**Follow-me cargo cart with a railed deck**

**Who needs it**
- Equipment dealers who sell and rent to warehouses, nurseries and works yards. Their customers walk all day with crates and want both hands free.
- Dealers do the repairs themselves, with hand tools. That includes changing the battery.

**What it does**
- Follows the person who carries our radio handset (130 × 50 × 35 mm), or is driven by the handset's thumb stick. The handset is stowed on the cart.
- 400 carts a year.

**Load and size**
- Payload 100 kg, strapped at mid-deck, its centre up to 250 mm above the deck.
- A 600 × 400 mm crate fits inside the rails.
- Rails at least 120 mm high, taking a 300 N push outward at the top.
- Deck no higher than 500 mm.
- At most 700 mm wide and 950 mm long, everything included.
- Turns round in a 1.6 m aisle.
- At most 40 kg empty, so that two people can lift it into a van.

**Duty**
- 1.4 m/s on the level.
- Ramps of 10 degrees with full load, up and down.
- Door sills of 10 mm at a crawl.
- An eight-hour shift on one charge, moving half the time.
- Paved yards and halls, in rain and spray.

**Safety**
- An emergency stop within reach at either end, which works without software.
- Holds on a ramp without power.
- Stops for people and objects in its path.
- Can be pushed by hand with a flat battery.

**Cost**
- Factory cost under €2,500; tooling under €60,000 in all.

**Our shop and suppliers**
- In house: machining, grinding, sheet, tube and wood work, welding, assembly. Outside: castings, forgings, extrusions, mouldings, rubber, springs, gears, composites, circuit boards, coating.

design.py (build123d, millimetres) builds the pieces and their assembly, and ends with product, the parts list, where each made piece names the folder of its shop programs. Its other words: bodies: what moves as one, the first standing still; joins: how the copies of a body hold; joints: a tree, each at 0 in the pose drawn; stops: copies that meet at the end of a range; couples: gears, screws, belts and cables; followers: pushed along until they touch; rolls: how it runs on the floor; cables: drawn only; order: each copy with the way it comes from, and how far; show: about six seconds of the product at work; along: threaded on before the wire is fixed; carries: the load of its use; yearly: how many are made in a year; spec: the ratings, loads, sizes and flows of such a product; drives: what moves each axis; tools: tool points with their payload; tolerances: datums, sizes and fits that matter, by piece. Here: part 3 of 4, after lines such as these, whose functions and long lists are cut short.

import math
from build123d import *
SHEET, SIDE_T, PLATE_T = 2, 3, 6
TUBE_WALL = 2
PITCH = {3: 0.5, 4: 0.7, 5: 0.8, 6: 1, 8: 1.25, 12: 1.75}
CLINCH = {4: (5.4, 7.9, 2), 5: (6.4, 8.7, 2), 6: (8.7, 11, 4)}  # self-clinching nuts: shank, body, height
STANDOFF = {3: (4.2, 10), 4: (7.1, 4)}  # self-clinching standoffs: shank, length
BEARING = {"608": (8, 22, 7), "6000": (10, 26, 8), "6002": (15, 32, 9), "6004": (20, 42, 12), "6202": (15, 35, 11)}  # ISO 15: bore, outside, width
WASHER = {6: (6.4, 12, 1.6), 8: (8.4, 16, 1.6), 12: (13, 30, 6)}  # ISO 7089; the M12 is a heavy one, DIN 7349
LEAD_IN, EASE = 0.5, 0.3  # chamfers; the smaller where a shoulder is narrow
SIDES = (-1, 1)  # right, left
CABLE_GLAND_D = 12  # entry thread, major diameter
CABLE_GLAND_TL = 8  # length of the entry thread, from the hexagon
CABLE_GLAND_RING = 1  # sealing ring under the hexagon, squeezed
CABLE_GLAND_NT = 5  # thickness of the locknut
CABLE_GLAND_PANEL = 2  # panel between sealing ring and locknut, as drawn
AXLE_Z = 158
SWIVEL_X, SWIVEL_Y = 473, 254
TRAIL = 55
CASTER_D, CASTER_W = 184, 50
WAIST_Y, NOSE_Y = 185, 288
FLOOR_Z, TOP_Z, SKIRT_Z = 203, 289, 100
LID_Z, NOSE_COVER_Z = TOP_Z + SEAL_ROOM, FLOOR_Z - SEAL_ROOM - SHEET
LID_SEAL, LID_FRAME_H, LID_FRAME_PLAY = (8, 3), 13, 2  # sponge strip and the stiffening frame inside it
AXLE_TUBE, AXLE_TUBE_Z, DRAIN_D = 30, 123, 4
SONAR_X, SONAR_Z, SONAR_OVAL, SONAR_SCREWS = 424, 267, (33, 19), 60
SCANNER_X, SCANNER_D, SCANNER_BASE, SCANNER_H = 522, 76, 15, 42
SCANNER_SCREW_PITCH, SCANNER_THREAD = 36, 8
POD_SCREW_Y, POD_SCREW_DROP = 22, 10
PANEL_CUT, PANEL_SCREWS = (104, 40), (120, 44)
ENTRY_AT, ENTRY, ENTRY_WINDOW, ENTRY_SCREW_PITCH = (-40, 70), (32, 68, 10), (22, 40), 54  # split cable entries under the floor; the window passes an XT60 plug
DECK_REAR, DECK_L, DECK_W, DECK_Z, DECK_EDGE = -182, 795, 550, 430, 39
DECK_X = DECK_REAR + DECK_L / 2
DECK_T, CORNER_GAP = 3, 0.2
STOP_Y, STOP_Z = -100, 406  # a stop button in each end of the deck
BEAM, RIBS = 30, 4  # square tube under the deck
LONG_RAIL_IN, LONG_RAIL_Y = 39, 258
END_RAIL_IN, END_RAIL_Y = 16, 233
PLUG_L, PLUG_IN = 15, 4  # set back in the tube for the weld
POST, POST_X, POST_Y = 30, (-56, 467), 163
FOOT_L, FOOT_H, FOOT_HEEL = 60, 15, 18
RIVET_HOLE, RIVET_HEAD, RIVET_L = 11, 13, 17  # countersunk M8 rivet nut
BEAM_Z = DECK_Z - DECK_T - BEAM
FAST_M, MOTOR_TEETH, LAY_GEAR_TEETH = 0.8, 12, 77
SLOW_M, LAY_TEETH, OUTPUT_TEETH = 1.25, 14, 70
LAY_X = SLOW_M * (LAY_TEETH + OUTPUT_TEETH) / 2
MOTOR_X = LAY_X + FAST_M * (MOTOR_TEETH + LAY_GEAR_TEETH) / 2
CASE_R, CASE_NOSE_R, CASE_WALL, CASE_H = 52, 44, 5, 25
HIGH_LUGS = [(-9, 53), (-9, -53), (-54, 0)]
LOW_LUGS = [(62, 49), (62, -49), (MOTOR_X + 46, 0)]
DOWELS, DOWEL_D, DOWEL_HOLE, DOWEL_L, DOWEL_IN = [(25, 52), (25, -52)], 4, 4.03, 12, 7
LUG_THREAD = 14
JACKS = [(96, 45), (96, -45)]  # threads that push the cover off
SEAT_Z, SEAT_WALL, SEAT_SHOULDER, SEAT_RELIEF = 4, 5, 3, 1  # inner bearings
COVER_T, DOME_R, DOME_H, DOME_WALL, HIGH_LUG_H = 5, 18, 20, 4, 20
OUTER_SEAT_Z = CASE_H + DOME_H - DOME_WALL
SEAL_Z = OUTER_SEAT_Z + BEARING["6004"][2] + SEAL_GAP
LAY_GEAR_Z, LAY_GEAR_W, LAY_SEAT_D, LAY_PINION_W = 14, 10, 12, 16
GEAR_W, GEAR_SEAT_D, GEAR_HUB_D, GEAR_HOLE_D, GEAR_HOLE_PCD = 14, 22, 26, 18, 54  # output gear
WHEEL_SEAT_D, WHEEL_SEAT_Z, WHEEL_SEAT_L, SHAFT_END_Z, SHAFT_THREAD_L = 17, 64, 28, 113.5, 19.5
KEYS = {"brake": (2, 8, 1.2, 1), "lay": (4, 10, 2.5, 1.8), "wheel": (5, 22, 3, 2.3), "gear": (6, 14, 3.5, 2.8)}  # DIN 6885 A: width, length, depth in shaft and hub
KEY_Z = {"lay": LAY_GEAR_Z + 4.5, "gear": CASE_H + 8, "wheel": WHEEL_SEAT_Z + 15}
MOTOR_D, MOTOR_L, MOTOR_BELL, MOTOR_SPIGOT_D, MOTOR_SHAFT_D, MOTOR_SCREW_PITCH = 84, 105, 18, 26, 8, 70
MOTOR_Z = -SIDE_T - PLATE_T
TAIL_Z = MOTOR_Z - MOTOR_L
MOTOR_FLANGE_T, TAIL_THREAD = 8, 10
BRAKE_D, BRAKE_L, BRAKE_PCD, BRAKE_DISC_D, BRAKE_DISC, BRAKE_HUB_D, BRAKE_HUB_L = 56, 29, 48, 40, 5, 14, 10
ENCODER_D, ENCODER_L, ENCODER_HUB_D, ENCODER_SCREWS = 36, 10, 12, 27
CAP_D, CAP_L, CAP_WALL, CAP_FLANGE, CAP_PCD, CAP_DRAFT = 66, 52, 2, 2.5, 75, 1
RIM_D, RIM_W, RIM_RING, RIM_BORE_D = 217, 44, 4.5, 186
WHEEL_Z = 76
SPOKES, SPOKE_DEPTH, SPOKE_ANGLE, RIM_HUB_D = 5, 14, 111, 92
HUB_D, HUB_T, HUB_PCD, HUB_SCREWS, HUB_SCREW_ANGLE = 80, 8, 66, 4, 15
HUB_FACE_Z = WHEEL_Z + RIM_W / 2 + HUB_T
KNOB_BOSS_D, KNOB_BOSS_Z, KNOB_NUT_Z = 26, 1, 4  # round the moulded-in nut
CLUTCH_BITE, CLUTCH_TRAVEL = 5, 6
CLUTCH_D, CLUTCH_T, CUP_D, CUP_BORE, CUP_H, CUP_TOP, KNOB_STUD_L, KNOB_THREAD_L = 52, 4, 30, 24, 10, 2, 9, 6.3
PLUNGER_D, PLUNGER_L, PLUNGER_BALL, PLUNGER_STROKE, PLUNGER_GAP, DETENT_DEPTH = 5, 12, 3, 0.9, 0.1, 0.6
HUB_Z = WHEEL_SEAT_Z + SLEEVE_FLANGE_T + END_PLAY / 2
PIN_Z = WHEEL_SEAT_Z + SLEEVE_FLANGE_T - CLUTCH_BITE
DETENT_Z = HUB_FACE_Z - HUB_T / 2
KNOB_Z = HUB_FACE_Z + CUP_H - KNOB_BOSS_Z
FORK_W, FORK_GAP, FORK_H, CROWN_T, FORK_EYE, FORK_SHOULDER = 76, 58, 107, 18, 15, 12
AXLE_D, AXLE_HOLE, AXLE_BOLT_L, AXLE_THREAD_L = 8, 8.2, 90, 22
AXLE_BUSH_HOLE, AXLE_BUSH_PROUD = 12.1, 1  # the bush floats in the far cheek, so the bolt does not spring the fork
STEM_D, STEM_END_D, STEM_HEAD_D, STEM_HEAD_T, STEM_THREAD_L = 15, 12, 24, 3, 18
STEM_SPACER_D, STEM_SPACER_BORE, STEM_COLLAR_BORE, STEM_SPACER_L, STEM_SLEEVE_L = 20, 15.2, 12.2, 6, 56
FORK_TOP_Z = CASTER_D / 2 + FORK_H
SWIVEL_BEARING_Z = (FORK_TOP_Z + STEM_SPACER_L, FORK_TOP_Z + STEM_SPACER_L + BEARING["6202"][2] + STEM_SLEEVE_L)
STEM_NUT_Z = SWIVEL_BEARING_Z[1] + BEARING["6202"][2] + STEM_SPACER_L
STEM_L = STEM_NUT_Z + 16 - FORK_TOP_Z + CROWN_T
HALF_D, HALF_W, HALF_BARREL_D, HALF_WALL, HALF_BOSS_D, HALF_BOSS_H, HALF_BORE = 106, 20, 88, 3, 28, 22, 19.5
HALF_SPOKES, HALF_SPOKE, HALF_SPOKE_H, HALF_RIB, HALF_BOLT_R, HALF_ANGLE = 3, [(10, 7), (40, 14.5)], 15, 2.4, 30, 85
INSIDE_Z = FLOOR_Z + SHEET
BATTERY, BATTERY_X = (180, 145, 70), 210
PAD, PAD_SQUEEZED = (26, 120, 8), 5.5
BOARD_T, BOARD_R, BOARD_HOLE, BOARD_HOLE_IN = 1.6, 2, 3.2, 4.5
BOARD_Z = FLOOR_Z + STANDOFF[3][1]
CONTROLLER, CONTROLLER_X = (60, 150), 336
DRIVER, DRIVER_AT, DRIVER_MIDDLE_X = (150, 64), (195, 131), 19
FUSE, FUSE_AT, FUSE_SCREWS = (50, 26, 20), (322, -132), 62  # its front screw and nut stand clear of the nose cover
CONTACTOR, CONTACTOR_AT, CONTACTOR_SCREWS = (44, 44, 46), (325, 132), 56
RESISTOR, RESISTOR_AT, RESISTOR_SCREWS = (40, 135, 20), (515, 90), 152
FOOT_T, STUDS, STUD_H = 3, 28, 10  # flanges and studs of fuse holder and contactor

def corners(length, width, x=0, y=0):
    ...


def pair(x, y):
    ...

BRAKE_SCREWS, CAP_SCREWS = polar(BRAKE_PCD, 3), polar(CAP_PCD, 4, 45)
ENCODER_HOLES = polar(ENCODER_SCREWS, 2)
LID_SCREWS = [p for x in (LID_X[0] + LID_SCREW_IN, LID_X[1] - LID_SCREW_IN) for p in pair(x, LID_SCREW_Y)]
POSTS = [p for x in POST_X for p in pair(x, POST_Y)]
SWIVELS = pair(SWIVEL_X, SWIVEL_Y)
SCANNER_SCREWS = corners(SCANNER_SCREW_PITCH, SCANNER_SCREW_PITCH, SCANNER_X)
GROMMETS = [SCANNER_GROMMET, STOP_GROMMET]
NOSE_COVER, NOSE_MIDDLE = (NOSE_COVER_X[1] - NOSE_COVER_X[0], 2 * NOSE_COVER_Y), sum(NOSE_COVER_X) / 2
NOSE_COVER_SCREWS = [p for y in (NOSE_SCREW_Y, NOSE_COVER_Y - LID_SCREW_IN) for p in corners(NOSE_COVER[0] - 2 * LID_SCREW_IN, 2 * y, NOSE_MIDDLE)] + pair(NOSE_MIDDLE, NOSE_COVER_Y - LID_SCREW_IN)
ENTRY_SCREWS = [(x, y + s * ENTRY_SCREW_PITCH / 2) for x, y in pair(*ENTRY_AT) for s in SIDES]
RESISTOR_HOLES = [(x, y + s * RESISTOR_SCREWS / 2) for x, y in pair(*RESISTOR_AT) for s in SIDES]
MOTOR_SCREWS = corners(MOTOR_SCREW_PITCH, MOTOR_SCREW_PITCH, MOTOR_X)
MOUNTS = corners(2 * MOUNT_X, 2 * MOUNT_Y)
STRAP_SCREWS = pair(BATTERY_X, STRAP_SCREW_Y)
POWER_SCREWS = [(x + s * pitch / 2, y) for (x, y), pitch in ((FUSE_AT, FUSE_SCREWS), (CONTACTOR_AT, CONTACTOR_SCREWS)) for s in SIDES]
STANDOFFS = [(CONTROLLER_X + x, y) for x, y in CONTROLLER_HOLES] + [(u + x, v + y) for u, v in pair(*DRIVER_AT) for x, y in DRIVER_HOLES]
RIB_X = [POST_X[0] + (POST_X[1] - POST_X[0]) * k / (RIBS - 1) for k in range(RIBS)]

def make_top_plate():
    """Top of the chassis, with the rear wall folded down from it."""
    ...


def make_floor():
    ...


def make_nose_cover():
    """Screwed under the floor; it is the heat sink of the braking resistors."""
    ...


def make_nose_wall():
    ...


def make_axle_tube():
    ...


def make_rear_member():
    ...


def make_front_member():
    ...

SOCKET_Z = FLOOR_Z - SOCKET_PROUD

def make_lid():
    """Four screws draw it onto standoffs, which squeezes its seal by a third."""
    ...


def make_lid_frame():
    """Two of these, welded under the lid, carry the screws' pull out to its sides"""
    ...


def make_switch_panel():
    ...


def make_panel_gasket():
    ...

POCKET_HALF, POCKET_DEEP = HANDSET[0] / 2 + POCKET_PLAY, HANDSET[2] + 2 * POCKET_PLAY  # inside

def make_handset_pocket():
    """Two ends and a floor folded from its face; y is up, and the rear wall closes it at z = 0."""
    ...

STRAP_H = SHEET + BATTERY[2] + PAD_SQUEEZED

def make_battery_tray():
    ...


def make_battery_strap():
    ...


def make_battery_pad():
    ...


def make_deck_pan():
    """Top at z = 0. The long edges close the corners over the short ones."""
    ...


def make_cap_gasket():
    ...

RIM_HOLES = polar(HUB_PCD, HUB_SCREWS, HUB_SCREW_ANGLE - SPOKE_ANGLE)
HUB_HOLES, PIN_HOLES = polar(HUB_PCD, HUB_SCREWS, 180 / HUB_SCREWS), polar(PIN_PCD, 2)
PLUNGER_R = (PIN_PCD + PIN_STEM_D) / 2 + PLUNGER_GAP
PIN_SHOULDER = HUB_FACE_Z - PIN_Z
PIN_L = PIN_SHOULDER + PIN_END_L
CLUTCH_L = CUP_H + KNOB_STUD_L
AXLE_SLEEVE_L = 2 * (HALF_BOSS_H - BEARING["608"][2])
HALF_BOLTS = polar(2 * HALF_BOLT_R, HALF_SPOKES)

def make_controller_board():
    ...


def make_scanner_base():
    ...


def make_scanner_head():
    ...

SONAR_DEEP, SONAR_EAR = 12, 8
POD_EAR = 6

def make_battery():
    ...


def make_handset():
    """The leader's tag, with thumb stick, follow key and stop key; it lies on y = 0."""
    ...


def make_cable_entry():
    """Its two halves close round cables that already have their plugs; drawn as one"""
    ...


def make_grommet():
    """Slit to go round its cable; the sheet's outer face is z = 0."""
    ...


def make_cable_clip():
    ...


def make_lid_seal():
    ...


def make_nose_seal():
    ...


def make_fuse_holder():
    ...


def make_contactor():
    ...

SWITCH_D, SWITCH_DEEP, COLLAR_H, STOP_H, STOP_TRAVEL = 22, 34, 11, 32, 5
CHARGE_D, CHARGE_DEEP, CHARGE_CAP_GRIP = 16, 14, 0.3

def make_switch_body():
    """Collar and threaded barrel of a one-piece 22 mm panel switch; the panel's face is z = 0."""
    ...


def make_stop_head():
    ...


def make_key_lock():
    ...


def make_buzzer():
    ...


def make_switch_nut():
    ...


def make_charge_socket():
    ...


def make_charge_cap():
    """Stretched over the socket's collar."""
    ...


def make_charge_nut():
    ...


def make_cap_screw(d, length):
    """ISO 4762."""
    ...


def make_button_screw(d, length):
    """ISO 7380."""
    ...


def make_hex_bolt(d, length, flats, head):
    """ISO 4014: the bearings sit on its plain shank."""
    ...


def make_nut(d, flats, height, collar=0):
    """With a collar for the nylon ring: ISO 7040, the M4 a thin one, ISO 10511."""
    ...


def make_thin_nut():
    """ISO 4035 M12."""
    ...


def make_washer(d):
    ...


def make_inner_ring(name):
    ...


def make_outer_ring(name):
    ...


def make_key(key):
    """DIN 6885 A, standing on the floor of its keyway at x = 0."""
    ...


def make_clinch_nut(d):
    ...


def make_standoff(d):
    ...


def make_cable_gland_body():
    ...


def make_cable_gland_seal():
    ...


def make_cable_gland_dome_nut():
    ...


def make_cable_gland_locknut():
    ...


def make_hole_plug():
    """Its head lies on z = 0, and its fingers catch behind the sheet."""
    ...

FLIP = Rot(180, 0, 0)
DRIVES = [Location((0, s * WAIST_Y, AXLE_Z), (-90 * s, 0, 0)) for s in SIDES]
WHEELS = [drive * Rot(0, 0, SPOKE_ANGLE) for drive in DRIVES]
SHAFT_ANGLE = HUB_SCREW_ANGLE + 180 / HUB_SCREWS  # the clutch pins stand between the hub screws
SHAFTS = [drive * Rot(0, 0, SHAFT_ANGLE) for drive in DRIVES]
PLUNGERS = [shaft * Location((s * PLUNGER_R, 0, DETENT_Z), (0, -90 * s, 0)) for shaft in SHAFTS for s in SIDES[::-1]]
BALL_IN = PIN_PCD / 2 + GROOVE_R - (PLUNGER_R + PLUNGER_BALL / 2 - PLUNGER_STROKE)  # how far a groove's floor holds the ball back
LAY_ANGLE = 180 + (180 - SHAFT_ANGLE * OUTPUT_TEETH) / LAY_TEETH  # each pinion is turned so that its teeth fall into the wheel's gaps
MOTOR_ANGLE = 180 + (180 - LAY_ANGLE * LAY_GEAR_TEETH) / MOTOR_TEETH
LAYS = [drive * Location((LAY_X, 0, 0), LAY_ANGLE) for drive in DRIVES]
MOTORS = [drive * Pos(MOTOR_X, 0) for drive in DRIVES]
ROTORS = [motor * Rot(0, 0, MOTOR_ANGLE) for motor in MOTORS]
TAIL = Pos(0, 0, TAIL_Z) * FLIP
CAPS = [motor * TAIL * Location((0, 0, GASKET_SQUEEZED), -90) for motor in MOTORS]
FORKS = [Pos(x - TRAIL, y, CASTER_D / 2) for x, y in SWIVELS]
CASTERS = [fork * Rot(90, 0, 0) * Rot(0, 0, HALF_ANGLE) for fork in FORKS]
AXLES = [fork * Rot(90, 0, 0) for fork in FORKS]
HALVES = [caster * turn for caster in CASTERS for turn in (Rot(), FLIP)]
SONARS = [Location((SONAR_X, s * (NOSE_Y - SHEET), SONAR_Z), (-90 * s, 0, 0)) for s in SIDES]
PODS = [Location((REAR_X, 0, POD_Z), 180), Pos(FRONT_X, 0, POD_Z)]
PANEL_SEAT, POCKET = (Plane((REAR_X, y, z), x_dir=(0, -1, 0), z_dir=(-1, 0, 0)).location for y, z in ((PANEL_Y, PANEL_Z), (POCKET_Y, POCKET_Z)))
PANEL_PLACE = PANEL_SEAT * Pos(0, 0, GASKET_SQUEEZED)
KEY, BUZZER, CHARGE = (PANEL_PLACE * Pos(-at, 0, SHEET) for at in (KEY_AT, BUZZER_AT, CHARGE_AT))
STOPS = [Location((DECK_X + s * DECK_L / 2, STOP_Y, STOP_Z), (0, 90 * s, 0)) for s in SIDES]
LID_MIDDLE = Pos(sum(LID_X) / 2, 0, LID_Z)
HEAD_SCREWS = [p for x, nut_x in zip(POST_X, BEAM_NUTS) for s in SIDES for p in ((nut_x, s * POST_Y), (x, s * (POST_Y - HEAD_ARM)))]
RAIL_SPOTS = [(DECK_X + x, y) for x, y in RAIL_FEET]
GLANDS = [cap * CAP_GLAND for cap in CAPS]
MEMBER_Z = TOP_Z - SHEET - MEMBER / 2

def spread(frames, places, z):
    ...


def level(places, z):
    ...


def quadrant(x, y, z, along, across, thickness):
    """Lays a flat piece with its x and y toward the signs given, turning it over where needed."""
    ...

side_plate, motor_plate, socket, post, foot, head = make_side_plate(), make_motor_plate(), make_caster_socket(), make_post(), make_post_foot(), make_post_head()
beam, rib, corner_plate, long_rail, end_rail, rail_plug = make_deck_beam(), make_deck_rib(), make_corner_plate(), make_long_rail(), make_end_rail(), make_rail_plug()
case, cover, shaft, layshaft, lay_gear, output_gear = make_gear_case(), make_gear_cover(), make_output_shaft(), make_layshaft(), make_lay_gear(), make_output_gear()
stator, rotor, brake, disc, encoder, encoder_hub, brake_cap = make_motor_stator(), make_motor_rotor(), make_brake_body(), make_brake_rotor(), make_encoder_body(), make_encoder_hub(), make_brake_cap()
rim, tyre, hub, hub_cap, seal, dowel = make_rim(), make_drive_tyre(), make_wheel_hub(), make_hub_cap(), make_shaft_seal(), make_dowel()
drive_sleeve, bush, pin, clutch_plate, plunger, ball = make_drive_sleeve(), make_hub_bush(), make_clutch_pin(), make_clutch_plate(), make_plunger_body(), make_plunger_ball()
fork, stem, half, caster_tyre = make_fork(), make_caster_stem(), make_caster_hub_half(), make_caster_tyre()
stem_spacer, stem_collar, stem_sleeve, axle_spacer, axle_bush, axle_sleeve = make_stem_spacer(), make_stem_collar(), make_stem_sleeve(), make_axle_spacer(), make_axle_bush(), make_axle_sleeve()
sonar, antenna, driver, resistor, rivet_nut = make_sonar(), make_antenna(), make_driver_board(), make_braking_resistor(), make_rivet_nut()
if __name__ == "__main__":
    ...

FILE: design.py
    lid_frame, cap_gasket, switch_body, switch_nut, stop_head = make_lid_frame(), make_cap_gasket(), make_switch_body(), make_switch_nut(), make_stop_head()
    gland, gland_seal, gland_dome, gland_nut = make_cable_gland_body(), make_cable_gland_seal(), make_cable_gland_dome_nut(), make_cable_gland_locknut()
    hole_plug, entry, grommet, clip, standoff = make_hole_plug(), make_cable_entry(), make_grommet(), make_cable_clip(), {d: make_standoff(d) for d in STANDOFF}
    inner, outer, keys = {n: make_inner_ring(n) for n in BEARING}, {n: make_outer_ring(n) for n in BEARING}, {k: make_key(k) for k in KEYS}
    screw = {size: make_cap_screw(*size) for size in ((3, 8), (3, 16), (3, 35), (4, 10), (4, 12), (4, 16), (5, 8), (5, 16), (5, 20), (5, 30), (6, 60), (8, 20), (8, 25))}
    button, clinch, washer = {size: make_button_screw(*size) for size in ((4, 8), (4, 10), (5, 16))}, {d: make_clinch_nut(d) for d in CLINCH}, {d: make_washer(d) for d in WASHER}
    nut4, nut8, nut12, axle_bolt = make_nut(4, 7, 3.2, 1.8), make_nut(8, 13, 6.8, 2.4), make_nut(12, 18, 10.8, 3.6), make_hex_bolt(AXLE_D, AXLE_BOLT_L, 13, 5.3)
    key_place = lambda key, d, z: Pos(d / 2 - KEYS[key][2], 0, z)
    lay_seats = [lay * Pos(0, 0, z) for lay in LAYS for z in (SEAT_Z, OUTER_SEAT_Z)]
    swivel_seats = [Pos(x, y, z) for x, y in SWIVELS for z in SWIVEL_BEARING_Z]
    pod_nuts = [pod * Location((-SHEET, s * POD_SCREW_Y, -POD_SCREW_DROP), (0, -90, 0)) for pod in PODS for s in SIDES]
    panel_nuts = [PANEL_SEAT * Pos(x, y, -SHEET) * FLIP for x, y in corners(*PANEL_SCREWS)]
    floor_nuts = [p * FLIP for p in level(POWER_SCREWS, FLOOR_Z)] + level(ENTRY_SCREWS, INSIDE_Z) + [p * FLIP for p in level(RESISTOR_HOLES, NOSE_COVER_Z)]
    under_deck = DECK_Z - DECK_T - PLATE_T
    assembly = Compound(children=[
        Location() * make_top_plate(),  # Top plate-1
        Pos(0, 0, FLOOR_Z) * make_floor(),  # Floor-1
        Location() * make_nose_wall(),  # Nose wall-1
        *[Location((0, y, AXLE_Z), (90, 0, 0)) * side_plate for y in (SIDE_T - WAIST_Y, WAIST_Y)],  # Side plate
        *[Location((0, y, AXLE_Z), (90, 0, 0)) * motor_plate for y in (-MOTOR_Z - WAIST_Y, WAIST_Y - SIDE_T)],  # Motor plate
        Pos(0, 0, AXLE_TUBE_Z) * make_axle_tube(),  # Axle tube-1
        Pos(POST_X[0], 0, MEMBER_Z) * make_rear_member(),  # Rear member-1
        Pos(SWIVEL_X, 0, MEMBER_Z) * make_front_member(),  # Front member-1
        *[place * socket for place in level(SWIVELS, SOCKET_Z)],  # Caster socket
        Pos(0, 0, LID_Z) * make_lid(),  # Lid-1
        *[LID_MIDDLE * Location((0, 0, -LID_FRAME_H), turn) * lid_frame for turn in (0, 180)],  # Lid frame
        Pos(0, 0, NOSE_COVER_Z) * make_nose_cover(),  # Nose cover-1
        PANEL_PLACE * make_switch_panel(),  # Switch panel-1
        PANEL_SEAT * make_panel_gasket(),  # Panel gasket-1
        POCKET * make_handset_pocket(),  # Handset pocket-1
        Pos(BATTERY_X, 0, INSIDE_Z) * make_battery_tray(),  # Battery tray-1
        Pos(BATTERY_X, 0, INSIDE_Z) * make_battery_strap(),  # Battery strap-1
        Pos(BATTERY_X, 0, INSIDE_Z + STRAP_H - PAD[2]) * make_battery_pad(),  # Battery pad-1
        *[place * post for place in level(POSTS, TOP_Z + FOOT_H)],  # Post
        *[Location((x, y, TOP_Z), 180 * (x < 0)) * foot for x, y in POSTS],  # Post foot
        *[quadrant(x, y, BEAM_Z - PLATE_T, -math.copysign(1, x), -math.copysign(1, y), PLATE_T) * head for x, y in POSTS],  # Post head
        Pos(DECK_X, 0, DECK_Z) * make_deck_pan(),  # Deck pan-1
        *[place * beam for place in level(pair(DECK_X, POST_Y), BEAM_Z + BEAM / 2)],  # Deck beam
        *[Location((x, 0, BEAM_Z + BEAM / 2), 90) * rib for x in RIB_X],  # Deck rib
        *[quadrant(DECK_X + i * DECK_L / 2, j * DECK_W / 2, under_deck, -i, -j, PLATE_T) * corner_plate for i in SIDES for j in SIDES],  # Corner plate
        *[place * long_rail for place in level(pair(DECK_X, LONG_RAIL_Y), DECK_Z)],  # Long rail
        *[Location((DECK_X + s * (DECK_L / 2 - END_RAIL_IN), 0, DECK_Z), 90) * end_rail for s in SIDES],  # End rail
        *[place * rail_plug for place in level(RAIL_SPOTS, DECK_Z + PLUG_IN)],  # Rail plug
        *[drive * case for drive in DRIVES],  # Gear case
        *[drive * cover for drive in DRIVES],  # Gear cover
        *[place * shaft for place in SHAFTS],  # Output shaft
        *[place * Pos(0, 0, CASE_H) * output_gear for place in SHAFTS],  # Output gear
        *[lay * layshaft for lay in LAYS],  # Layshaft
        *[lay * Pos(0, 0, LAY_GEAR_Z) * lay_gear for lay in LAYS],  # Lay gear
        *[place * brake_cap for place in CAPS],  # Brake cap
        *[motor * TAIL * cap_gasket for motor in MOTORS],  # Cap gasket
        *[wheel * Pos(0, 0, WHEEL_Z) * rim for wheel in WHEELS],  # Rim
        *[place * Pos(0, 0, WHEEL_SEAT_Z) * drive_sleeve for place in SHAFTS],  # Drive sleeve
        *[place * Pos(0, 0, HUB_Z) * hub for place in SHAFTS],  # Wheel hub
        *[place * pin for place in spread(SHAFTS, PIN_HOLES, PIN_Z)],  # Clutch pin
        *[place * Pos(0, 0, HUB_FACE_Z) * clutch_plate for place in SHAFTS],  # Clutch plate
        *[wheel * Pos(0, 0, KNOB_Z) * hub_cap for wheel in WHEELS],  # Hub cap
        *[place * fork for place in FORKS],  # Fork
        *[place * stem for place in level(SWIVELS, FORK_TOP_Z - CROWN_T)],  # Caster stem
        *[place * stem_spacer for place in level(SWIVELS, FORK_TOP_Z)],  # Stem spacer
        *[place * stem_collar for place in level(SWIVELS, STEM_NUT_Z - STEM_SPACER_L)],  # Stem collar
        *[place * stem_sleeve for place in level(SWIVELS, SWIVEL_BEARING_Z[1] - STEM_SLEEVE_L)],  # Stem sleeve
        *[axle * Pos(0, 0, HALF_BOSS_H) * axle_spacer for axle in AXLES],  # Axle spacer
        *[axle * FLIP * Pos(0, 0, HALF_BOSS_H) * axle_bush for axle in AXLES],  # Axle bush
        *[caster * Pos(0, 0, -AXLE_SLEEVE_L / 2) * axle_sleeve for caster in CASTERS],  # Axle sleeve
        *[place * half for place in HALVES],  # Caster hub half
        Pos(CONTROLLER_X, 0, BOARD_Z) * make_controller_board(),  # Controller board-1
        *[place * driver for place in level(pair(*DRIVER_AT), BOARD_Z)],  # Driver board
        *[wheel * Pos(0, 0, WHEEL_Z) * tyre for wheel in WHEELS],  # Drive tyre
        *[caster * caster_tyre for caster in CASTERS],  # Caster tyre
        *[motor * stator for motor in MOTORS],  # Motor stator
        *[place * rotor for place in ROTORS],  # Motor rotor
        *[motor * TAIL * brake for motor in MOTORS],  # Brake body
        *[place * TAIL * disc for place in ROTORS],  # Brake rotor
        *[motor * TAIL * Pos(0, 0, BRAKE_L) * encoder for motor in MOTORS],  # Encoder body
        *[place * TAIL * Pos(0, 0, BRAKE_L + 1) * encoder_hub for place in ROTORS],  # Encoder hub
        Pos(SCANNER_X, 0, TOP_Z) * make_scanner_base(),  # Scanner base-1
        Pos(SCANNER_X, 0, TOP_Z) * make_scanner_head(),  # Scanner head-1
        *[place * sonar for place in SONARS],  # Ultrasonic sensor
        *[place * antenna for place in PODS],  # Radio antenna
        POCKET * Pos(0, SHEET, POCKET_DEEP / 2) * make_handset(),  # Handset-1
        Pos(BATTERY_X, 0, INSIDE_Z + SHEET) * make_battery(),  # Battery-1
        Pos(*FUSE_AT, INSIDE_Z) * make_fuse_holder(),  # Fuse holder-1
        Pos(*CONTACTOR_AT, INSIDE_Z) * make_contactor(),  # Contactor-1
        *[place * resistor for place in level(pair(*RESISTOR_AT), NOSE_COVER_Z + SHEET)],  # Braking resistor
        *[place * switch_body for place in STOPS],  # Stop button body
        *[place * stop_head for place in STOPS],  # Stop button head
        *[place * Pos(0, 0, -DECK_T) * FLIP * switch_nut for place in STOPS],  # Stop button nut
        KEY * switch_body,  # Key switch body-1
        KEY * make_key_lock(),  # Key switch lock-1
        KEY * Pos(0, 0, -SHEET) * FLIP * switch_nut,  # Key switch nut-1
        BUZZER * make_buzzer(),  # Buzzer-1
        BUZZER * Pos(0, 0, -SHEET) * FLIP * switch_nut,  # Buzzer nut-1
        CHARGE * make_charge_socket(),  # Charge socket-1
        CHARGE * make_charge_cap(),  # Charge socket cap-1
        CHARGE * Pos(0, 0, -SHEET) * FLIP * make_charge_nut(),  # Charge socket nut-1
        *[drive * Pos(0, 0, SEAT_Z) * inner["6002"] for drive in DRIVES],  # Bearing 6002 inner
        *[drive * Pos(0, 0, SEAT_Z) * outer["6002"] for drive in DRIVES],  # Bearing 6002 outer
        *[drive * Pos(0, 0, OUTER_SEAT_Z) * inner["6004"] for drive in DRIVES],  # Bearing 6004 inner
        *[drive * Pos(0, 0, OUTER_SEAT_Z) * outer["6004"] for drive in DRIVES],  # Bearing 6004 outer
        *[place * inner["6000"] for place in lay_seats],  # Bearing 6000 inner
        *[place * outer["6000"] for place in lay_seats],  # Bearing 6000 outer
        *[place * inner["6202"] for place in swivel_seats],  # Bearing 6202 inner
        *[place * outer["6202"] for place in swivel_seats],  # Bearing 6202 outer
        *[place * Pos(0, 0, AXLE_SLEEVE_L / 2) * inner["608"] for place in HALVES],  # Bearing 608 inner
        *[place * Pos(0, 0, AXLE_SLEEVE_L / 2) * outer["608"] for place in HALVES],  # Bearing 608 outer
        *[drive * Pos(0, 0, SEAL_Z) * seal for drive in DRIVES],  # Shaft seal
        *[place * Pos(0, 0, HUB_Z + EASE) * bush for place in SHAFTS],  # Hub bush
        *[place * plunger for place in PLUNGERS],  # Ball plunger body
        *[place * Pos(0, 0, -BALL_IN) * ball for place in PLUNGERS],  # Ball plunger ball
        *[place * key_place("wheel", WHEEL_SEAT_D, KEY_Z["wheel"]) * keys["wheel"] for place in SHAFTS],  # Wheel key
        *[place * key_place("gear", GEAR_SEAT_D, KEY_Z["gear"]) * keys["gear"] for place in SHAFTS],  # Gear key
        *[lay * key_place("lay", LAY_SEAT_D, KEY_Z["lay"]) * keys["lay"] for lay in LAYS],  # Lay key
        *[place * key_place("brake", MOTOR_SHAFT_D, TAIL_Z - BRAKE_HUB_L / 2) * keys["brake"] for place in ROTORS],  # Brake key
        *[place * dowel for place in spread(DRIVES, DOWELS, CASE_H - DOWEL_IN)],  # Dowel
        *[place * washer[6] for place in spread(DRIVES, MOUNTS, CASE_H + HIGH_LUG_H)],  # Case washer
        *[place * screw[6, 60] for place in spread(DRIVES, MOUNTS, CASE_H + HIGH_LUG_H + WASHER[6][2])],  # Case screw
        *[place * button[5, 16] for place in spread(DRIVES, MOTOR_SCREWS, -SIDE_T)],  # Motor screw
        *[place * screw[5, 30] for place in spread(DRIVES, HIGH_LUGS, CASE_H + HIGH_LUG_H)],  # Long cover screw
        *[place * screw[5, 16] for place in spread(DRIVES, LOW_LUGS, CASE_H + COVER_T)],  # Short cover screw
        *[place * screw[3, 35] for place in spread([m * TAIL for m in MOTORS], BRAKE_SCREWS, BRAKE_L)],  # Brake screw

        *[place * screw[3, 16] for place in spread([m * TAIL for m in MOTORS], ENCODER_HOLES, BRAKE_L + ENCODER_L)],  # Encoder screw
        *[place * screw[4, 10] for place in spread(CAPS, CAP_SCREWS, CAP_FLANGE)],  # Cap screw
        *[place * screw[5, 20] for place in spread(SHAFTS, HUB_HOLES, HUB_FACE_Z)],  # Hub screw
        *[place * Pos(0, 0, WHEEL_SEAT_Z + WHEEL_SEAT_L) * washer[12] for place in SHAFTS],  # Wheel washer
        *[place * Pos(0, 0, WHEEL_SEAT_Z + WHEEL_SEAT_L + WASHER[12][2]) * nut12 for place in SHAFTS],  # Wheel nut
        *[place * nut4 for place in spread(SHAFTS, PIN_HOLES, HUB_FACE_Z + CLUTCH_T)],  # Clutch nut
        *[wheel * Pos(0, 0, KNOB_Z + KNOB_NUT_Z) * make_thin_nut() for wheel in WHEELS],  # Cap nut
        *[place * nut12 for place in level(SWIVELS, STEM_NUT_Z)],  # Stem nut
        *[axle * Pos(0, 0, FORK_W / 2) * axle_bolt for axle in AXLES],  # Axle bolt
        *[axle * FLIP * Pos(0, 0, FORK_W / 2 + AXLE_BUSH_PROUD) * nut8 for axle in AXLES],  # Axle nut
        *[place * screw[4, 12] for place in spread(CASTERS, HALF_BOLTS, HALF_WALL)],  # Caster hub screw
        *[place * FLIP * nut4 for place in spread(CASTERS, HALF_BOLTS, -HALF_WALL)],  # Caster hub nut
        *[place * FLIP * washer[8] for place in level(RAIL_SPOTS, under_deck) + level(POSTS, TOP_Z - SHEET - TUBE_WALL) + level(HEAD_SCREWS, BEAM_Z - PLATE_T)],  # Washer
        *[place * FLIP * screw[8, 25] for place in level(RAIL_SPOTS, under_deck - WASHER[8][2])],  # Rail screw
        *[place * FLIP * screw[8, 20] for place in level(POSTS, TOP_Z - SHEET - TUBE_WALL - WASHER[8][2])],  # Foot screw
        *[place * FLIP * screw[8, 25] for place in level(HEAD_SCREWS, BEAM_Z - PLATE_T - WASHER[8][2])],  # Head screw
        *[place * rivet_nut for place in level(HEAD_SCREWS, BEAM_Z)],  # Rivet nut
        *[place * button[4, 8] for place in level(LID_SCREWS, LID_Z + SHEET)],  # Lid screw
        *[place * FLIP * button[4, 8] for place in level(NOSE_COVER_SCREWS, NOSE_COVER_Z)],  # Nose cover screw
        *[place * button[4, 8] for place in spread([PANEL_PLACE], corners(*PANEL_SCREWS), SHEET)],  # Panel screw
        *[place * button[4, 10] for place in spread(SONARS, [(s * SONAR_SCREWS / 2, 0) for s in SIDES], SHEET)],  # Sensor screw
        *[pod * Location((POD_EAR, s * POD_SCREW_Y, -POD_SCREW_DROP), (0, 90, 0)) * screw[4, 12] for pod in PODS for s in SIDES],  # Antenna screw
        *[place * screw[4, 10] for place in level(POWER_SCREWS, INSIDE_Z + FOOT_T) + level(RESISTOR_HOLES, NOSE_COVER_Z + SHEET + FOOT_T)],  # Flange screw
        *[place * FLIP * screw[4, 16] for place in level(ENTRY_SCREWS, FLOOR_Z - ENTRY[2])],  # Entry screw
        *[place * screw[5, 8] for place in level(STRAP_SCREWS, INSIDE_Z + SHEET)],  # Strap screw
        *[place * screw[3, 8] for place in level(STANDOFFS, BOARD_Z + BOARD_T)],  # Board screw
        *[place * FLIP * screw[3, 8] for place in level(SCANNER_SCREWS, TOP_Z - SHEET)],  # Scanner screw
        *[place * clinch[4] for place in panel_nuts + pod_nuts + floor_nuts],  # Clinch nut M4
        *[place * FLIP * clinch[5] for place in level(STRAP_SCREWS, FLOOR_Z)],  # Clinch nut M5
        *[place * FLIP * clinch[6] for place in spread(DRIVES, MOUNTS, MOTOR_Z)],  # Clinch nut M6
        *[place * standoff[3] for place in level(STANDOFFS, FLOOR_Z)],  # Standoff
        *[place * standoff[4] for place in level(LID_SCREWS, TOP_Z - SHEET)],  # Lid standoff
        *[place * FLIP * standoff[4] for place in level(NOSE_COVER_SCREWS, INSIDE_Z)],  # Nose standoff
        LID_MIDDLE * make_lid_seal(),  # Lid seal-1
        Pos(NOSE_MIDDLE, 0, NOSE_COVER_Z + SHEET) * FLIP * make_nose_seal(),  # Nose seal-1
        *[place * gland for place in GLANDS],  # Cable gland body
        *[place * gland_seal for place in GLANDS],  # Cable gland seal
        *[place * gland_dome for place in GLANDS],  # Cable gland dome nut
        *[place * gland_nut for place in GLANDS],  # Cable gland locknut
        *[place * entry for place in (Location((x, y, FLOOR_Z), 180 * (y < 0)) for x, y in pair(*ENTRY_AT))],  # Cable entry
        *[place * grommet for place in level(GROMMETS, TOP_Z)],  # Grommet
        *[Pos(x, STOP_Y, BEAM_Z) * clip for x in RIB_X],  # Cable clip
        *[place * FLIP * hole_plug for place in level(POSTS[:2], FLOOR_Z)],  # Hole plug
    ])


# ================================================================ product
BLACK, ALU_SHEET, ALU_BAR, ALU_CAST = "#2b2c2e paint", "aluminium 5052-H32", "aluminium 6061-T6", "aluminium A356"
GEAR_STEEL, TURNING_STEEL = "case-hardening steel 16MnCr5", "free-cutting steel 11SMnPb30"
SHAFT_STEEL = "alloy steel 42CrMo4"  # bar bought quenched and tempered
UP, DOWN, AHEAD, BACK = [0, 0, 1], [0, 0, -1], [1, 0, 0], [-1, 0, 0]
SIDE_NAMES = ("right", "left")


def thread(d, at, z0, z1, male=False, pitch=None):
    return {"male": male, "d": d, "pitch": pitch or PITCH[d], "from": [*at, z0], "to": [*at, z1]}


def made(name, material, finish, threads=(), **more):
    return {name: {"folder": name.lower().replace(" ", "_"), "material": material, "finish": finish, **more, **({"threads": list(threads)} if threads else {})}}


def bought(unit, *parts):
    """Each part of the unit: name, material, finish, grams, and its threads if it has any."""
    return {name: {"bought": unit, "material": material, "finish": finish, "grams": grams, **({"threads": list(threads)} if threads else {})} for name, material, finish, grams, *threads in parts}


def standard(size, *names, finish="blackened steel"):
    return {name: {"bought": size, "finish": finish} for name in names}


def each(name, count, first=1):
    return [f"{name}-{k}" for k in range(first, first + count)]


def own(side, *names):
    """The copies of one side (0 right, 1 left); a name may come with its number a side."""
    counted = [n if isinstance(n, tuple) else (n, 1) for n in names]
    return [copy for name, count in counted for copy in each(name, count, side * count + 1)]


def put(copies, way=None, travel=None, **more):
    return {"put": [copies] if isinstance(copies, str) else copies, **({"from": way, "travel": travel} if way else {}), **more}


def group(name, *steps):
    return {"group": name, "steps": list(steps)}


def rings(size, number):
    return [f"Bearing {size} {ring}-{number}" for ring in ("inner", "outer")]


# Screws in tapped metal go in with medium threadlocker, the cap nuts with one that suits plastics; only their threads are listed
# Each rim is painted black all over; its face is then turned bright and lacquered
# The forks are heat treated to T6 before they are machined; no step lists it
# Each ball bearing is a sealed one (2RS), drawn as its two rings
# The face gaskets of sensors and antennas and the terminal covers of fuse holder and contactor belong to those units
pieces = {}
for piece in ("Top plate", "Floor", "Nose wall", "Side plate", "Motor plate", "Lid", "Lid frame", "Nose cover", "Switch panel", "Handset pocket", "Battery tray", "Battery strap", "Post head", "Deck pan", "Corner plate"):
    pieces |= made(piece, ALU_SHEET, BLACK)
for piece in ("Axle tube", "Rear member", "Front member", "Caster socket", "Post", "Deck beam", "Deck rib"):
    pieces |= made(piece, ALU_BAR, BLACK)
pieces |= {
    **made("Post foot", ALU_BAR, BLACK, [thread(8, (0, 0), 0, FOOT_H)]),
    **made("Battery pad", "foam", "black foam"), **made("Panel gasket", "rubber EPDM", "black rubber"), **made("Cap gasket", "rubber EPDM", "black rubber"),
    **made("Long rail", "mild steel S235", BLACK), **made("End rail", "mild steel S235", BLACK),
    **made("Rail plug", "mild steel S235", BLACK, [thread(8, (0, 0), 0, PLUG_L)]),
    **made("Gear case", ALU_CAST, "#55585b paint", [thread(5, p, CASE_H, CASE_H - LUG_THREAD) for p in HIGH_LUGS + LOW_LUGS]),
    **made("Gear cover", ALU_CAST, "#55585b paint", [thread(5, p, CASE_H, CASE_H + COVER_T) for p in JACKS]),
    **made("Output shaft", SHAFT_STEEL, "steel", [thread(12, (0, 0), SHAFT_END_Z, SHAFT_END_Z - SHAFT_THREAD_L, male=True)]),
    **made("Output gear", GEAR_STEEL, "steel"), **made("Layshaft", GEAR_STEEL, "steel"), **made("Lay gear", GEAR_STEEL, "steel"),
    **made("Brake cap", "PA6-GF30", "black plastic"),
    **made("Rim", ALU_CAST, "aluminium", [thread(5, p, RIM_W / 2, RIM_W / 2 - SPOKE_DEPTH) for p in RIM_HOLES], inside=BLACK),
    **made("Drive sleeve", "steel C45", "nickel"),
    **made("Wheel hub", ALU_BAR, "aluminium", [{**thread(PLUNGER_D, (0, 0), 0, 0), "from": [s * HUB_D / 2, 0, DETENT_Z - HUB_Z], "to": [s * PLUNGER_R, 0, DETENT_Z - HUB_Z]} for s in SIDES]),
    **made("Clutch pin", SHAFT_STEEL, "nickel", [thread(4, (0, 0), PIN_L, PIN_SHOULDER + 2, male=True)]),
    **made("Clutch plate", ALU_BAR, "aluminium", [thread(12, (0, 0), CLUTCH_L, CLUTCH_L - KNOB_THREAD_L, male=True)]),
    **made("Hub cap", "ASA", "#b3272d plastic"),
    **made("Fork", ALU_CAST, BLACK),
    **made("Caster stem", SHAFT_STEEL, "zinc steel", [thread(STEM_END_D, (0, 0), STEM_L, STEM_L - STEM_THREAD_L, male=True)]),
    **made("Stem spacer", TURNING_STEEL, "zinc steel"), **made("Stem collar", TURNING_STEEL, "zinc steel"), **made("Stem sleeve", TURNING_STEEL, "zinc steel"),
    **made("Axle spacer", TURNING_STEEL, "zinc steel"), **made("Axle bush", TURNING_STEEL, "zinc steel"), **made("Axle sleeve", TURNING_STEEL, "zinc steel"),
    **made("Caster hub half", "PA6-GF30", "#2b2c2e plastic"),
    **made("Controller board", "FR4", "green"), **made("Driver board", "FR4", "green"),
    **bought("pneumatic tyre 12 1/2 x 2 1/4 with inner tube and bent valve, 90 kg", ("Drive tyre", "rubber", "black rubber", 640)),
    **bought("solid rubber caster tyre 184 x 50, 150 kg", ("Caster tyre", "rubber", "black rubber", 930)),
    **bought("brushed DC motor 24 V 250 W 13 A, 3000 rpm, 84 x 105, IP54, with thermal cut-out, square flange and sealed pinion shaft",
             ("Motor stator", "mild steel S235", "black paint", 1450, *(thread(d, (x, -y), TAIL_Z, TAIL_Z + TAIL_THREAD) for d, places in ((3, BRAKE_SCREWS), (4, CAP_SCREWS)) for x, y in places),
              *(thread(5, p, MOTOR_Z, MOTOR_Z - MOTOR_FLANGE_T) for p in corners(MOTOR_SCREW_PITCH, MOTOR_SCREW_PITCH))),
             ("Motor rotor", "steel", "steel", 850)),
    **bought("spring-applied brake 1 N m, 24 V 9 W, bore 8, 56 x 29", ("Brake body", "mild steel S235", "zinc steel", 305, *(thread(3, p, BRAKE_L, BRAKE_L - TAIL_THREAD) for p in ENCODER_HOLES)), ("Brake rotor", "steel", "black linings", 25)),
    **bought("hollow-shaft magnetic encoder 5 V, 256 lines, bore 8", ("Encoder body", "PA6", "black plastic", 14), ("Encoder hub", "brass", "brass", 4)),
    **bought("360 degree laser scanner 5 V 2.5 W with its motor, 12 m, 76 x 42", ("Scanner base", "ABS", "black plastic", 110, *(thread(3, p, 0, SCANNER_THREAD) for p in corners(SCANNER_SCREW_PITCH, SCANNER_SCREW_PITCH))), ("Scanner head", "ABS", "black plastic", 80)),
    **bought("sealed ultrasonic range sensor 5 V, 4.5 m, with face gasket", ("Ultrasonic sensor", "ABS", "black plastic", 25, *(thread(4, (s * SONAR_SCREWS / 2, 0), 0, -SONAR_EAR) for s in SIDES))),
    **bought("ultra-wideband angle-of-arrival module 5 V 0.5 W, two antennas side by side, sealed, with face gasket", ("Radio antenna", "ABS", "black plastic", 45)),
    **bought("ultra-wideband handset and tag with thumb stick, follow key and stop key, rechargeable, 130 x 50 x 35", ("Handset", "ABS", "black plastic", 140)),
    **bought("lithium-ion battery pack 7S 24 V 20 Ah, 60 A peak, with common-port BMS protection, thermistor, XT90 plug and diode-blocked charging lead", ("Battery", "ABS", "#24508f plastic", 3000)),
    **bought("MIDI fuse 40 A and blade fuse 5 A, 32 V, in a covered two-way holder", ("Fuse holder", "PA6", "black plastic", 50)),
    **bought("DC contactor 24 V coil 3 W, 80 A, with terminal cover", ("Contactor", "PA6", "black plastic", 160)),
    **bought("aluminium-clad braking resistor 3.3 ohm 100 W, 165 x 40 x 20", ("Braking resistor", "aluminium", "aluminium", 200)),
    **bought("emergency stop button 22 mm, 40 mm head, twist release, 2 NC, 3 A, sealed", ("Stop button body", "PA6", "yellow plastic", 30, thread(SWITCH_D, (0, 0), 0, -13, True, 1.5)),
             ("Stop button head", "PA6", "red plastic", 14), ("Stop button nut", "PA6", "grey plastic", 4, thread(SWITCH_D, (0, 0), 0, 6, False, 1.5))),
    **bought("panel key switch 22 mm, 2 positions, maintained, 1 NO, 5 A", ("Key switch body", "PA6", "black plastic", 30, thread(SWITCH_D, (0, 0), 0, -13, True, 1.5)),
             ("Key switch lock", "zinc", "chrome", 24), ("Key switch nut", "PA6", "grey plastic", 4, thread(SWITCH_D, (0, 0), 0, 6, False, 1.5))),
    **bought("panel buzzer 22 mm, 24 V 0.5 W, 80 dB", ("Buzzer", "PA6", "black plastic", 18, thread(SWITCH_D, (0, 0), 0, -13, True, 1.5)), ("Buzzer nut", "PA6", "grey plastic", 4, thread(SWITCH_D, (0, 0), 0, 6, False, 1.5))),
    **bought("charging socket for a 16 mm hole, 3 pins, 60 V 7 A, with rubber cap", ("Charge socket", "zinc", "nickel", 12, thread(CHARGE_D, (0, 0), 0, -CHARGE_DEEP, True, 1)),
             ("Charge socket cap", "rubber", "black rubber", 2), ("Charge socket nut", "brass", "nickel", 2, thread(CHARGE_D, (0, 0), 0, 3, False, 1))),
    **bought("rotary shaft seal 20 x 35 x 7, type A, nbr", ("Shaft seal", "rubber", "black rubber", 10)),
    **bought("blind rivet nut M8, countersunk head, sheet 1.5-4, steel", ("Rivet nut", "steel", "zinc steel", 6, thread(8, (0, 0), RIVET_L - 9, RIVET_L))),
    **bought("wrapped composite bush 25 x 28 x 20", ("Hub bush", "mild steel strip with sintered bronze and PTFE lining", "tin-plated steel", 18.7)),
    **bought("ball plunger M5 x 12, slot, steel, 6 to 12 N", ("Ball plunger body", "mild steel", "blackened steel", 1.4, thread(PLUNGER_D, (0, 0), -PLUNGER_L, 0, True)), ("Ball plunger ball", "hardened steel", "hardened steel", 0.11)),
    **bought("heavy washer DIN 7349 13 x 30 x 6", ("Wheel washer", "steel", "zinc steel", 27)),
    **bought("self-adhesive EPDM sponge strip 8 x 3, soft, 1.2 m, ends butted", ("Lid seal", "foam", "black foam", 4)),
    **bought("self-adhesive EPDM sponge strip 8 x 3, soft, 1.1 m, ends butted", ("Nose seal", "foam", "black foam", 4)),
    **bought("split cable entry for a 22 x 40 cut-out, with gasket and clamping inserts for 8 and 5 mm cable, IP54", ("Cable entry", "PA6", "black plastic", 22)),
    **bought("self-adhesive cable clip for 4.5 mm cable", ("Cable clip", "PA6", "black plastic", 0.6)),
    "Grommet": {"bought": "slit rubber grommet for a 16 mm hole, 2 mm panel, 4.5 mm cable", "material": "rubber", "finish": "black rubber", "grams": 2, "flexible": True},
    "Hole plug": {"bought": "hole plug 20 mm, flat head 24, panel 0.8 to 3.2", "material": "PA6", "finish": "black plastic", "grams": 1.3, "flexible": True},
    **bought("cable gland M12 x 1.5, cable 3.5 to 7 mm, nylon, IP68", ("Cable gland body", "PA6", "black plastic", 2, thread(CABLE_GLAND_D, (0, 0), CABLE_GLAND_RING, CABLE_GLAND_RING - CABLE_GLAND_TL, True, 1.5)),
             ("Cable gland seal", "rubber", "black rubber", 0.6), ("Cable gland dome nut", "PA6", "black plastic", 1.3),
             ("Cable gland locknut", "PA6", "black plastic", 1, thread(CABLE_GLAND_D, (0, 0), -CABLE_GLAND_PANEL, -CABLE_GLAND_PANEL - CABLE_GLAND_NT, False, 1.5))),
    **standard("ISO2338 4x12", "Dowel", finish="steel"),
    **standard("ISO4762 M3x8", "Board screw", "Scanner screw"), **standard("ISO4762 M3x16", "Encoder screw"), **standard("ISO4762 M3x35", "Brake screw"),
    **standard("ISO4762 M4x10", "Cap screw", "Flange screw"), **standard("ISO4762 M4x12", "Antenna screw", "Caster hub screw"), **standard("ISO4762 M4x16", "Entry screw"),
    **standard("ISO4762 M5x8", "Strap screw"), **standard("ISO4762 M5x16", "Short cover screw"), **standard("ISO4762 M5x20", "Hub screw"), **standard("ISO4762 M5x30", "Long cover screw"),
    **standard("ISO4762 M6x60", "Case screw"), **standard("ISO4762 M8x20", "Foot screw"), **standard("ISO4762 M8x25", "Rail screw", "Head screw"),
    **standard("ISO7380 M4x8", "Lid screw", "Nose cover screw", "Panel screw"), **standard("ISO7380 M4x10", "Sensor screw"), **standard("ISO7380 M5x16", "Motor screw"),
    **bought("hexagon bolt ISO 4014 M8 x 90, class 8.8", ("Axle bolt", "steel", "zinc steel", 40, thread(AXLE_D, (0, 0), -AXLE_BOLT_L, AXLE_THREAD_L - AXLE_BOLT_L, True))),
    **standard("ISO7040 M8", "Axle nut", finish="zinc steel"), **standard("ISO10511 M4", "Caster hub nut", "Clutch nut"),
    **standard("ISO7040 M12", "Wheel nut", "Stem nut", finish="zinc steel"), **standard("ISO4035 M12", "Cap nut", finish="zinc steel"), **standard("ISO7089 M8", "Washer", finish="zinc steel"),
    **standard("ISO7089 M6", "Case washer", finish="zinc steel"),
    **standard("CLINCH M4", "Clinch nut M4", finish="zinc steel"), **standard("CLINCH M5", "Clinch nut M5", finish="zinc steel"), **standard("CLINCH M6", "Clinch nut M6", finish="zinc steel"),
    **standard("STANDOFF M3x10", "Standoff", finish="zinc steel"), **standard("STANDOFF M4x4", "Lid standoff", "Nose standoff", finish="zinc steel"),
}
for size in BEARING:
    pieces |= standard(f"BEARING {size}", f"Bearing {size} inner", f"Bearing {size} outer", finish="steel")
for key, (width, length, _, _) in KEYS.items():
    pieces |= bought(f"parallel key DIN 6885 A {width} x {width} x {length}", (f"{key.title()} key", "steel C45", "steel", round(width * width * length * 0.0072, 1)))

# Chassis, lid, deck, posts and rails are TIG welded, each motor plate to the floor only behind the motor; the tray is spot welded.
# The chassis seams are ground flush before coating, which also breaks the edges of nose wall and rear wall beside them; no step lists it
# The post feet and the scanner are bedded on sealant round their screw holes; it is no piece
# Gear case and cover meet on flange sealant and hold 60 g of grease; neither is a piece
joins = [[a, b, "weld"] for a, others in {
    "Top plate-1": ["Nose wall-1", "Rear member-1", "Front member-1", "Handset pocket-1", *each("Side plate", 2), *each("Caster socket", 2)], "Lid-1": each("Lid frame", 2),
    "Floor-1": ["Top plate-1", "Nose wall-1", "Battery tray-1", *each("Side plate", 2), *each("Motor plate", 2), *each("Caster socket", 2)],
    "Front member-1": each("Caster socket", 2), "Nose wall-1": each("Side plate", 2), "Axle tube-1": each("Motor plate", 2), "Rear member-1": each("Side plate", 2),
    "Deck pan-1": each("Deck beam", 2) + each("Deck rib", RIBS) + each("Corner plate", 4),
    **{f"Deck beam-{k}": [*each("Deck rib", RIBS), f"Corner plate-{k}", f"Corner plate-{k + 2}"] for k in (1, 2)},
    "Long rail-1": ["Rail plug-1", "Rail plug-3"], "Long rail-2": ["Rail plug-2", "Rail plug-4"], "End rail-1": each("Rail plug", 2, 5), "End rail-2": each("Rail plug", 2, 7),
    **{f"Motor plate-{k}": [f"Side plate-{k}"] for k in (1, 2)}, **{f"Post-{k}": [f"Post foot-{k}", f"Post head-{k}"] for k in range(1, 5)}}.items() for b in others]
WALL_NUTS, NOSE_NUTS, COVER_NUTS = each("Clinch nut M4", 6), each("Clinch nut M4", 2, 7), each("Clinch nut M4", 4, 17)
UNDER_NUTS, OVER_NUTS = each("Clinch nut M4", 4, 9) + each("Clinch nut M5", 2) + each("Standoff", len(STANDOFFS)), each("Clinch nut M4", 4, 13) + each("Nose standoff", len(NOSE_COVER_SCREWS))  # pressed into the floor from below and from above
joins += [[nut, sheet, "press"] for sheet, nuts in {"Top plate-1": WALL_NUTS + each("Lid standoff", 4), "Nose wall-1": NOSE_NUTS, "Floor-1": UNDER_NUTS + OVER_NUTS, "Nose cover-1": COVER_NUTS,
                                                    **{f"Motor plate-{k + 1}": own(k, ("Clinch nut M6", 4)) for k in range(2)}}.items() for nut in nuts]
joins += [[f"Rivet nut-{k + 1}", f"Deck rib-{RIBS if k > 3 else 1}" if k % 2 else f"Deck beam-{1 + k // 2 % 2}", "crimp"] for k in range(len(HEAD_SCREWS))]
joins += [[plug, "Floor-1", "snap"] for plug in each("Hole plug", 2)] + [[grommet, "Top plate-1", "snap"] for grommet in each("Grommet", 2)]
joins += [["Battery pad-1", "Battery strap-1", "glue"], ["Lid seal-1", "Lid-1", "glue"], ["Nose seal-1", "Nose cover-1", "glue"], *([clip, rib, "glue"] for clip, rib in zip(each("Cable clip", RIBS), each("Deck rib", RIBS)))]
joins += [["Handset-1", "Handset pocket-1", "rests"], ["Charge socket cap-1", "Charge socket-1", "press"]]

bodies, joints, stops, followers, couples, drives, running_gear = {"frame": []}, [], [], [], [], [], []
for k, (side, s) in enumerate(zip(SIDE_NAMES, SIDES)):
    n, out, inward = k + 1, [0, s, 0], [0, -s, 0]
    one = lambda *names: own(k, *names)
    bodies |= {
        f"{side} shaft": one("Output shaft", "Output gear", "Drive sleeve", "Wheel washer", "Wheel nut", "Wheel key", "Gear key", "Bearing 6002 inner", "Bearing 6004 inner"),
        f"{side} wheel": one("Rim", "Drive tyre", "Wheel hub", "Hub bush", ("Hub screw", HUB_SCREWS), ("Ball plunger body", 2)),
        f"{side} knob": one("Hub cap", "Cap nut", "Clutch plate", ("Clutch pin", 2), ("Clutch nut", 2)),
        f"{side} layshaft": one("Layshaft", "Lay gear", "Lay key", ("Bearing 6000 inner", 2)),
        f"{side} rotor": one("Motor rotor", "Brake rotor", "Brake key", "Encoder hub"),
        f"{side} fork": one("Fork", "Caster stem", "Stem spacer", "Stem collar", "Stem sleeve", "Stem nut", ("Bearing 6202 inner", 2), "Axle bolt", "Axle nut", "Axle spacer", "Axle bush", "Axle sleeve", ("Bearing 608 inner", 2)),
        f"{side} caster wheel": one("Caster tyre", ("Caster hub half", 2), ("Bearing 608 outer", 2), ("Caster hub screw", HALF_SPOKES), ("Caster hub nut", HALF_SPOKES)),
    }
    joints += [{"name": f"{side} {name}", "type": "hinge", "on": "frame", "moves": f"{side} {moves}", "at": [x, s * (WAIST_Y + z), AXLE_Z], "axis": [0, 1, 0]}
               for name, moves, x, z in (("drive", "shaft", 0, CASE_H), ("layshaft", "layshaft", LAY_X, CASE_H), ("rotor", "rotor", MOTOR_X, MOTOR_Z - MOTOR_L / 2))]
    pins, balls = one(("Clutch pin", 2)), one(("Ball plunger ball", 2))
    joints += [{"name": f"{side} freewheel", "type": "hinge", "on": f"{side} shaft", "moves": f"{side} wheel", "at": [0, s * (WAIST_Y + WHEEL_Z), AXLE_Z], "axis": [0, 1, 0],
                "after": {f"{side} clutch": CLUTCH_TRAVEL}, "holds_by": [pins[0], f"Drive sleeve-{n}"]},
               {"name": f"{side} clutch", "type": "slide", "on": f"{side} wheel", "moves": f"{side} knob", "at": [0, s * (WAIST_Y + KNOB_Z), AXLE_Z], "axis": out,
                "range": [0, CLUTCH_TRAVEL], "holds_by": [balls[0], pins[0]]}]
    stops += [{"joint": f"{side} clutch", "at": at, "between": [copy, f"Wheel hub-{n}"]} for at, copy in ((0, f"Clutch plate-{n}"), (CLUTCH_TRAVEL, pins[0]))]
    for j, (place, pin, ball) in enumerate(zip(PLUNGERS[2 * k:], pins, balls), 1):
        bodies[f"{side} ball {j}"] = [ball]
        joints += [{"name": f"{side} detent {j}", "type": "slide", "on": f"{side} wheel", "moves": f"{side} ball {j}", "at": list(place.position), "axis": list(-Plane(place).z_dir),
                    "range": [-BALL_IN, PLUNGER_STROKE - BALL_IN]}]
        followers += [{"joint": f"{side} detent {j}", "between": [ball, pin], "toward": -1}]
    joints += [{"name": f"{side} swivel", "type": "hinge", "on": "frame", "moves": f"{side} fork", "at": [SWIVEL_X, s * SWIVEL_Y, (FLOOR_Z + TOP_Z) / 2], "axis": UP},
               {"name": f"{side} caster axle", "type": "hinge", "on": f"{side} fork", "moves": f"{side} caster wheel", "at": [SWIVEL_X - TRAIL, s * SWIVEL_Y, CASTER_D / 2], "axis": [0, 1, 0]}]
    couples += [{"follows": f"{side} layshaft", "drive": f"{side} drive", "ratio": -OUTPUT_TEETH / LAY_TEETH, "between": one("Layshaft", "Output gear")},
                {"follows": f"{side} rotor", "drive": f"{side} layshaft", "ratio": -LAY_GEAR_TEETH / MOTOR_TEETH, "between": one("Motor rotor", "Lay gear")}]
    drives += [{"joint": f"{side} drive", "by": one("Motor stator", "Motor rotor"), "rated": 22, "peak": 44, "speed": 560, "brake": True}]
    joins += [[*one(a, b), "press"] for a, b in (("Shaft seal", "Gear cover"), ("Bearing 6002 inner", "Output shaft"), ("Bearing 6004 inner", "Output shaft"), ("Output gear", "Output shaft"),
                                                 ("Lay gear", "Layshaft"), ("Hub bush", "Wheel hub"), ("Caster stem", "Fork"))]
    joins += [[a, b, "press"] for a, b in [*zip(one(("Bearing 608 outer", 2)), one(("Caster hub half", 2))),
                                           *((a, f"{b}-{n}") for name, b in (("Bearing 6000 inner", "Layshaft"), ("Bearing 6202 outer", "Caster socket"), ("Dowel", "Gear case")) for a in one((name, 2)))]]
    joins += [[*one("Hub cap", "Cap nut"), "overmould"], [*one("Encoder hub", "Motor rotor"), "glue"]]
    first, second = 2 * k + 1, 2 * k + 2
    radial = lambda angle: [math.cos(math.radians(angle)), 0, -s * math.sin(math.radians(angle))]
    running_gear += [
        group(f"{side} brake cap", put(one("Brake cap")), put(one("Cable gland body", "Cable gland seal", "Cable gland dome nut"), list(Plane(GLANDS[k]).z_dir), 15),
              put(one("Cable gland locknut"), path=[list(-20 * Plane(GLANDS[k]).z_dir), [0, 60 * s, 0]])),
        group(f"{side} motor", put(one("Motor stator", "Motor rotor")), put(one("Brake key"), radial(MOTOR_ANGLE), 10),
              put(one("Brake body", "Brake rotor"), inward, 50), put(one(("Brake screw", 3)), inward, 45), put(one("Encoder body", "Encoder hub"), inward, 20),
              put(one(("Encoder screw", 2)), inward, 25), put(one("Cap gasket"), inward, 60), put(f"@{side} brake cap", inward, 60), put(one(("Cap screw", 4)), inward, 60)),
        put(f"@{side} motor", path=[[0, -35 * s, 0], [0, 0, -150]]), put(one(("Motor screw", 4)), out, 30),
        # The gearbox is built on the bench: each bearing is pressed onto its shaft by the inner ring, and the outer rings slide into case and cover.
        group(f"{side} layshaft", put(one("Layshaft")), put(one("Lay key"), radial(LAY_ANGLE), 15), put(one("Lay gear"), inward, 30), put(rings("6000", first), inward, 15), put(rings("6000", second), out, 15)),
        group(f"{side} gears", put(one("Output shaft")), put(one("Gear key"), radial(SHAFT_ANGLE), 15), put(one("Output gear"), out, 100), put(rings("6002", n), inward, 15), put(rings("6004", n), out, 80),
              put(f"@{side} layshaft", AHEAD, 40)),
        group(f"{side} cover", put(one("Gear cover")), put(one("Shaft seal"), inward, 50)),
        group(f"{side} gearbox", put(one("Gear case")), put(one(("Dowel", 2)), out, 20), put(f"@{side} gears", out, 40), put(f"@{side} cover", out, 100), put(one(("Long cover screw", 3), ("Short cover screw", 3)), out, 40)),
        put(f"@{side} gearbox", out, 40), put(one(("Case washer", 4)), out, 30), put(one(("Case screw", 4)), out, 80),
        put(one("Wheel key"), radial(SHAFT_ANGLE), 80), put(one("Drive sleeve"), out, 60),
        group(f"{side} hub", put(one("Wheel hub")), put(one("Hub bush"), inward, 30), put(pins, inward, 60),
              *(put([f"Ball plunger {part}-{number}" for part in ("body", "ball")], radial(SHAFT_ANGLE + turn), 25) for number, turn in ((first, 0), (second, 180)))),
        group(f"{side} wheel", put(one("Rim")), put(one("Drive tyre"), in_place="opened"),  # the tyre is levered over the flange and pumped up
              put(f"@{side} hub", out, 50), put(one(("Hub screw", HUB_SCREWS)), out, 25)),
        put(f"@{side} wheel", out, 80), put(one("Wheel washer"), out, 35), put(one("Wheel nut"), out, 30),  # wheel and stem nuts: 40 N m
        put(one("Clutch plate"), out, 20), put(one(("Clutch nut", 2)), out, 20),
        group(f"{side} cap", put(one("Cap nut")), put(one("Hub cap"), out, 25)),  # the cap is moulded over its nut
        put(f"@{side} cap", out, 25),
        group(f"{side} caster wheel", put(f"Caster hub half-{second}"), put(rings("608", second), [0, 1, 0], 15), put(one("Caster tyre"), [0, -1, 0], 60), put(one("Axle sleeve"), [0, -1, 0], 60),
              put(f"Caster hub half-{first}", [0, -1, 0], 40), put(rings("608", first), [0, -1, 0], 15), put(one(("Caster hub screw", HALF_SPOKES)), [0, -1, 0], 35), put(one(("Caster hub nut", HALF_SPOKES)), [0, 1, 0], 30)),
        group(f"{side} caster", put(one("Fork")), put(one("Caster stem"), DOWN, 250), put(f"@{side} caster wheel", DOWN, 130), put(one("Axle spacer"), DOWN, 130), put(one("Axle bush"), [0, 1, 0], 25),
              put(one("Axle bolt"), [0, -1, 0], 100), put(one("Axle nut"), [0, 1, 0], 20), put(one("Stem spacer"), UP, 115)),
        put(rings("6202", first), DOWN, 20), put(one("Stem sleeve"), UP, 90), put(rings("6202", second), UP, 30),
        put(f"@{side} caster", DOWN, 120), put(one("Stem collar"), UP, 30), put(one("Stem nut"), UP, 25),
    ]

bodies |= {"scanner head": ["Scanner head-1"], "rear stop head": ["Stop button head-1"], "front stop head": ["Stop button head-2"], "key": ["Key switch lock-1"]}
joints += [{"name": "scanner", "type": "hinge", "on": "frame", "moves": "scanner head", "at": [SCANNER_X, 0, TOP_Z + SCANNER_BASE], "axis": UP},
           *({"name": f"{end} stop", "type": "slide", "on": "frame", "moves": f"{end} stop head", "at": list(place.position), "axis": way, "range": [0, STOP_TRAVEL], "holds_by": own(k, "Stop button body", "Stop button head")}
             for k, (end, place, way) in enumerate(zip(("rear", "front"), STOPS, (AHEAD, BACK)))),
           {"name": "key", "type": "hinge", "on": "frame", "moves": "key", "at": list(KEY.position), "axis": AHEAD, "range": [0, 90], "holds_by": ["Key switch body-1", "Key switch lock-1"]}]
drives += [{"joint": "scanner", "by": ["Scanner base-1", "Scanner head-1"], "rated": 0.005, "peak": 0.01, "speed": 3600, "brake": False}]  # the scanner's own motor
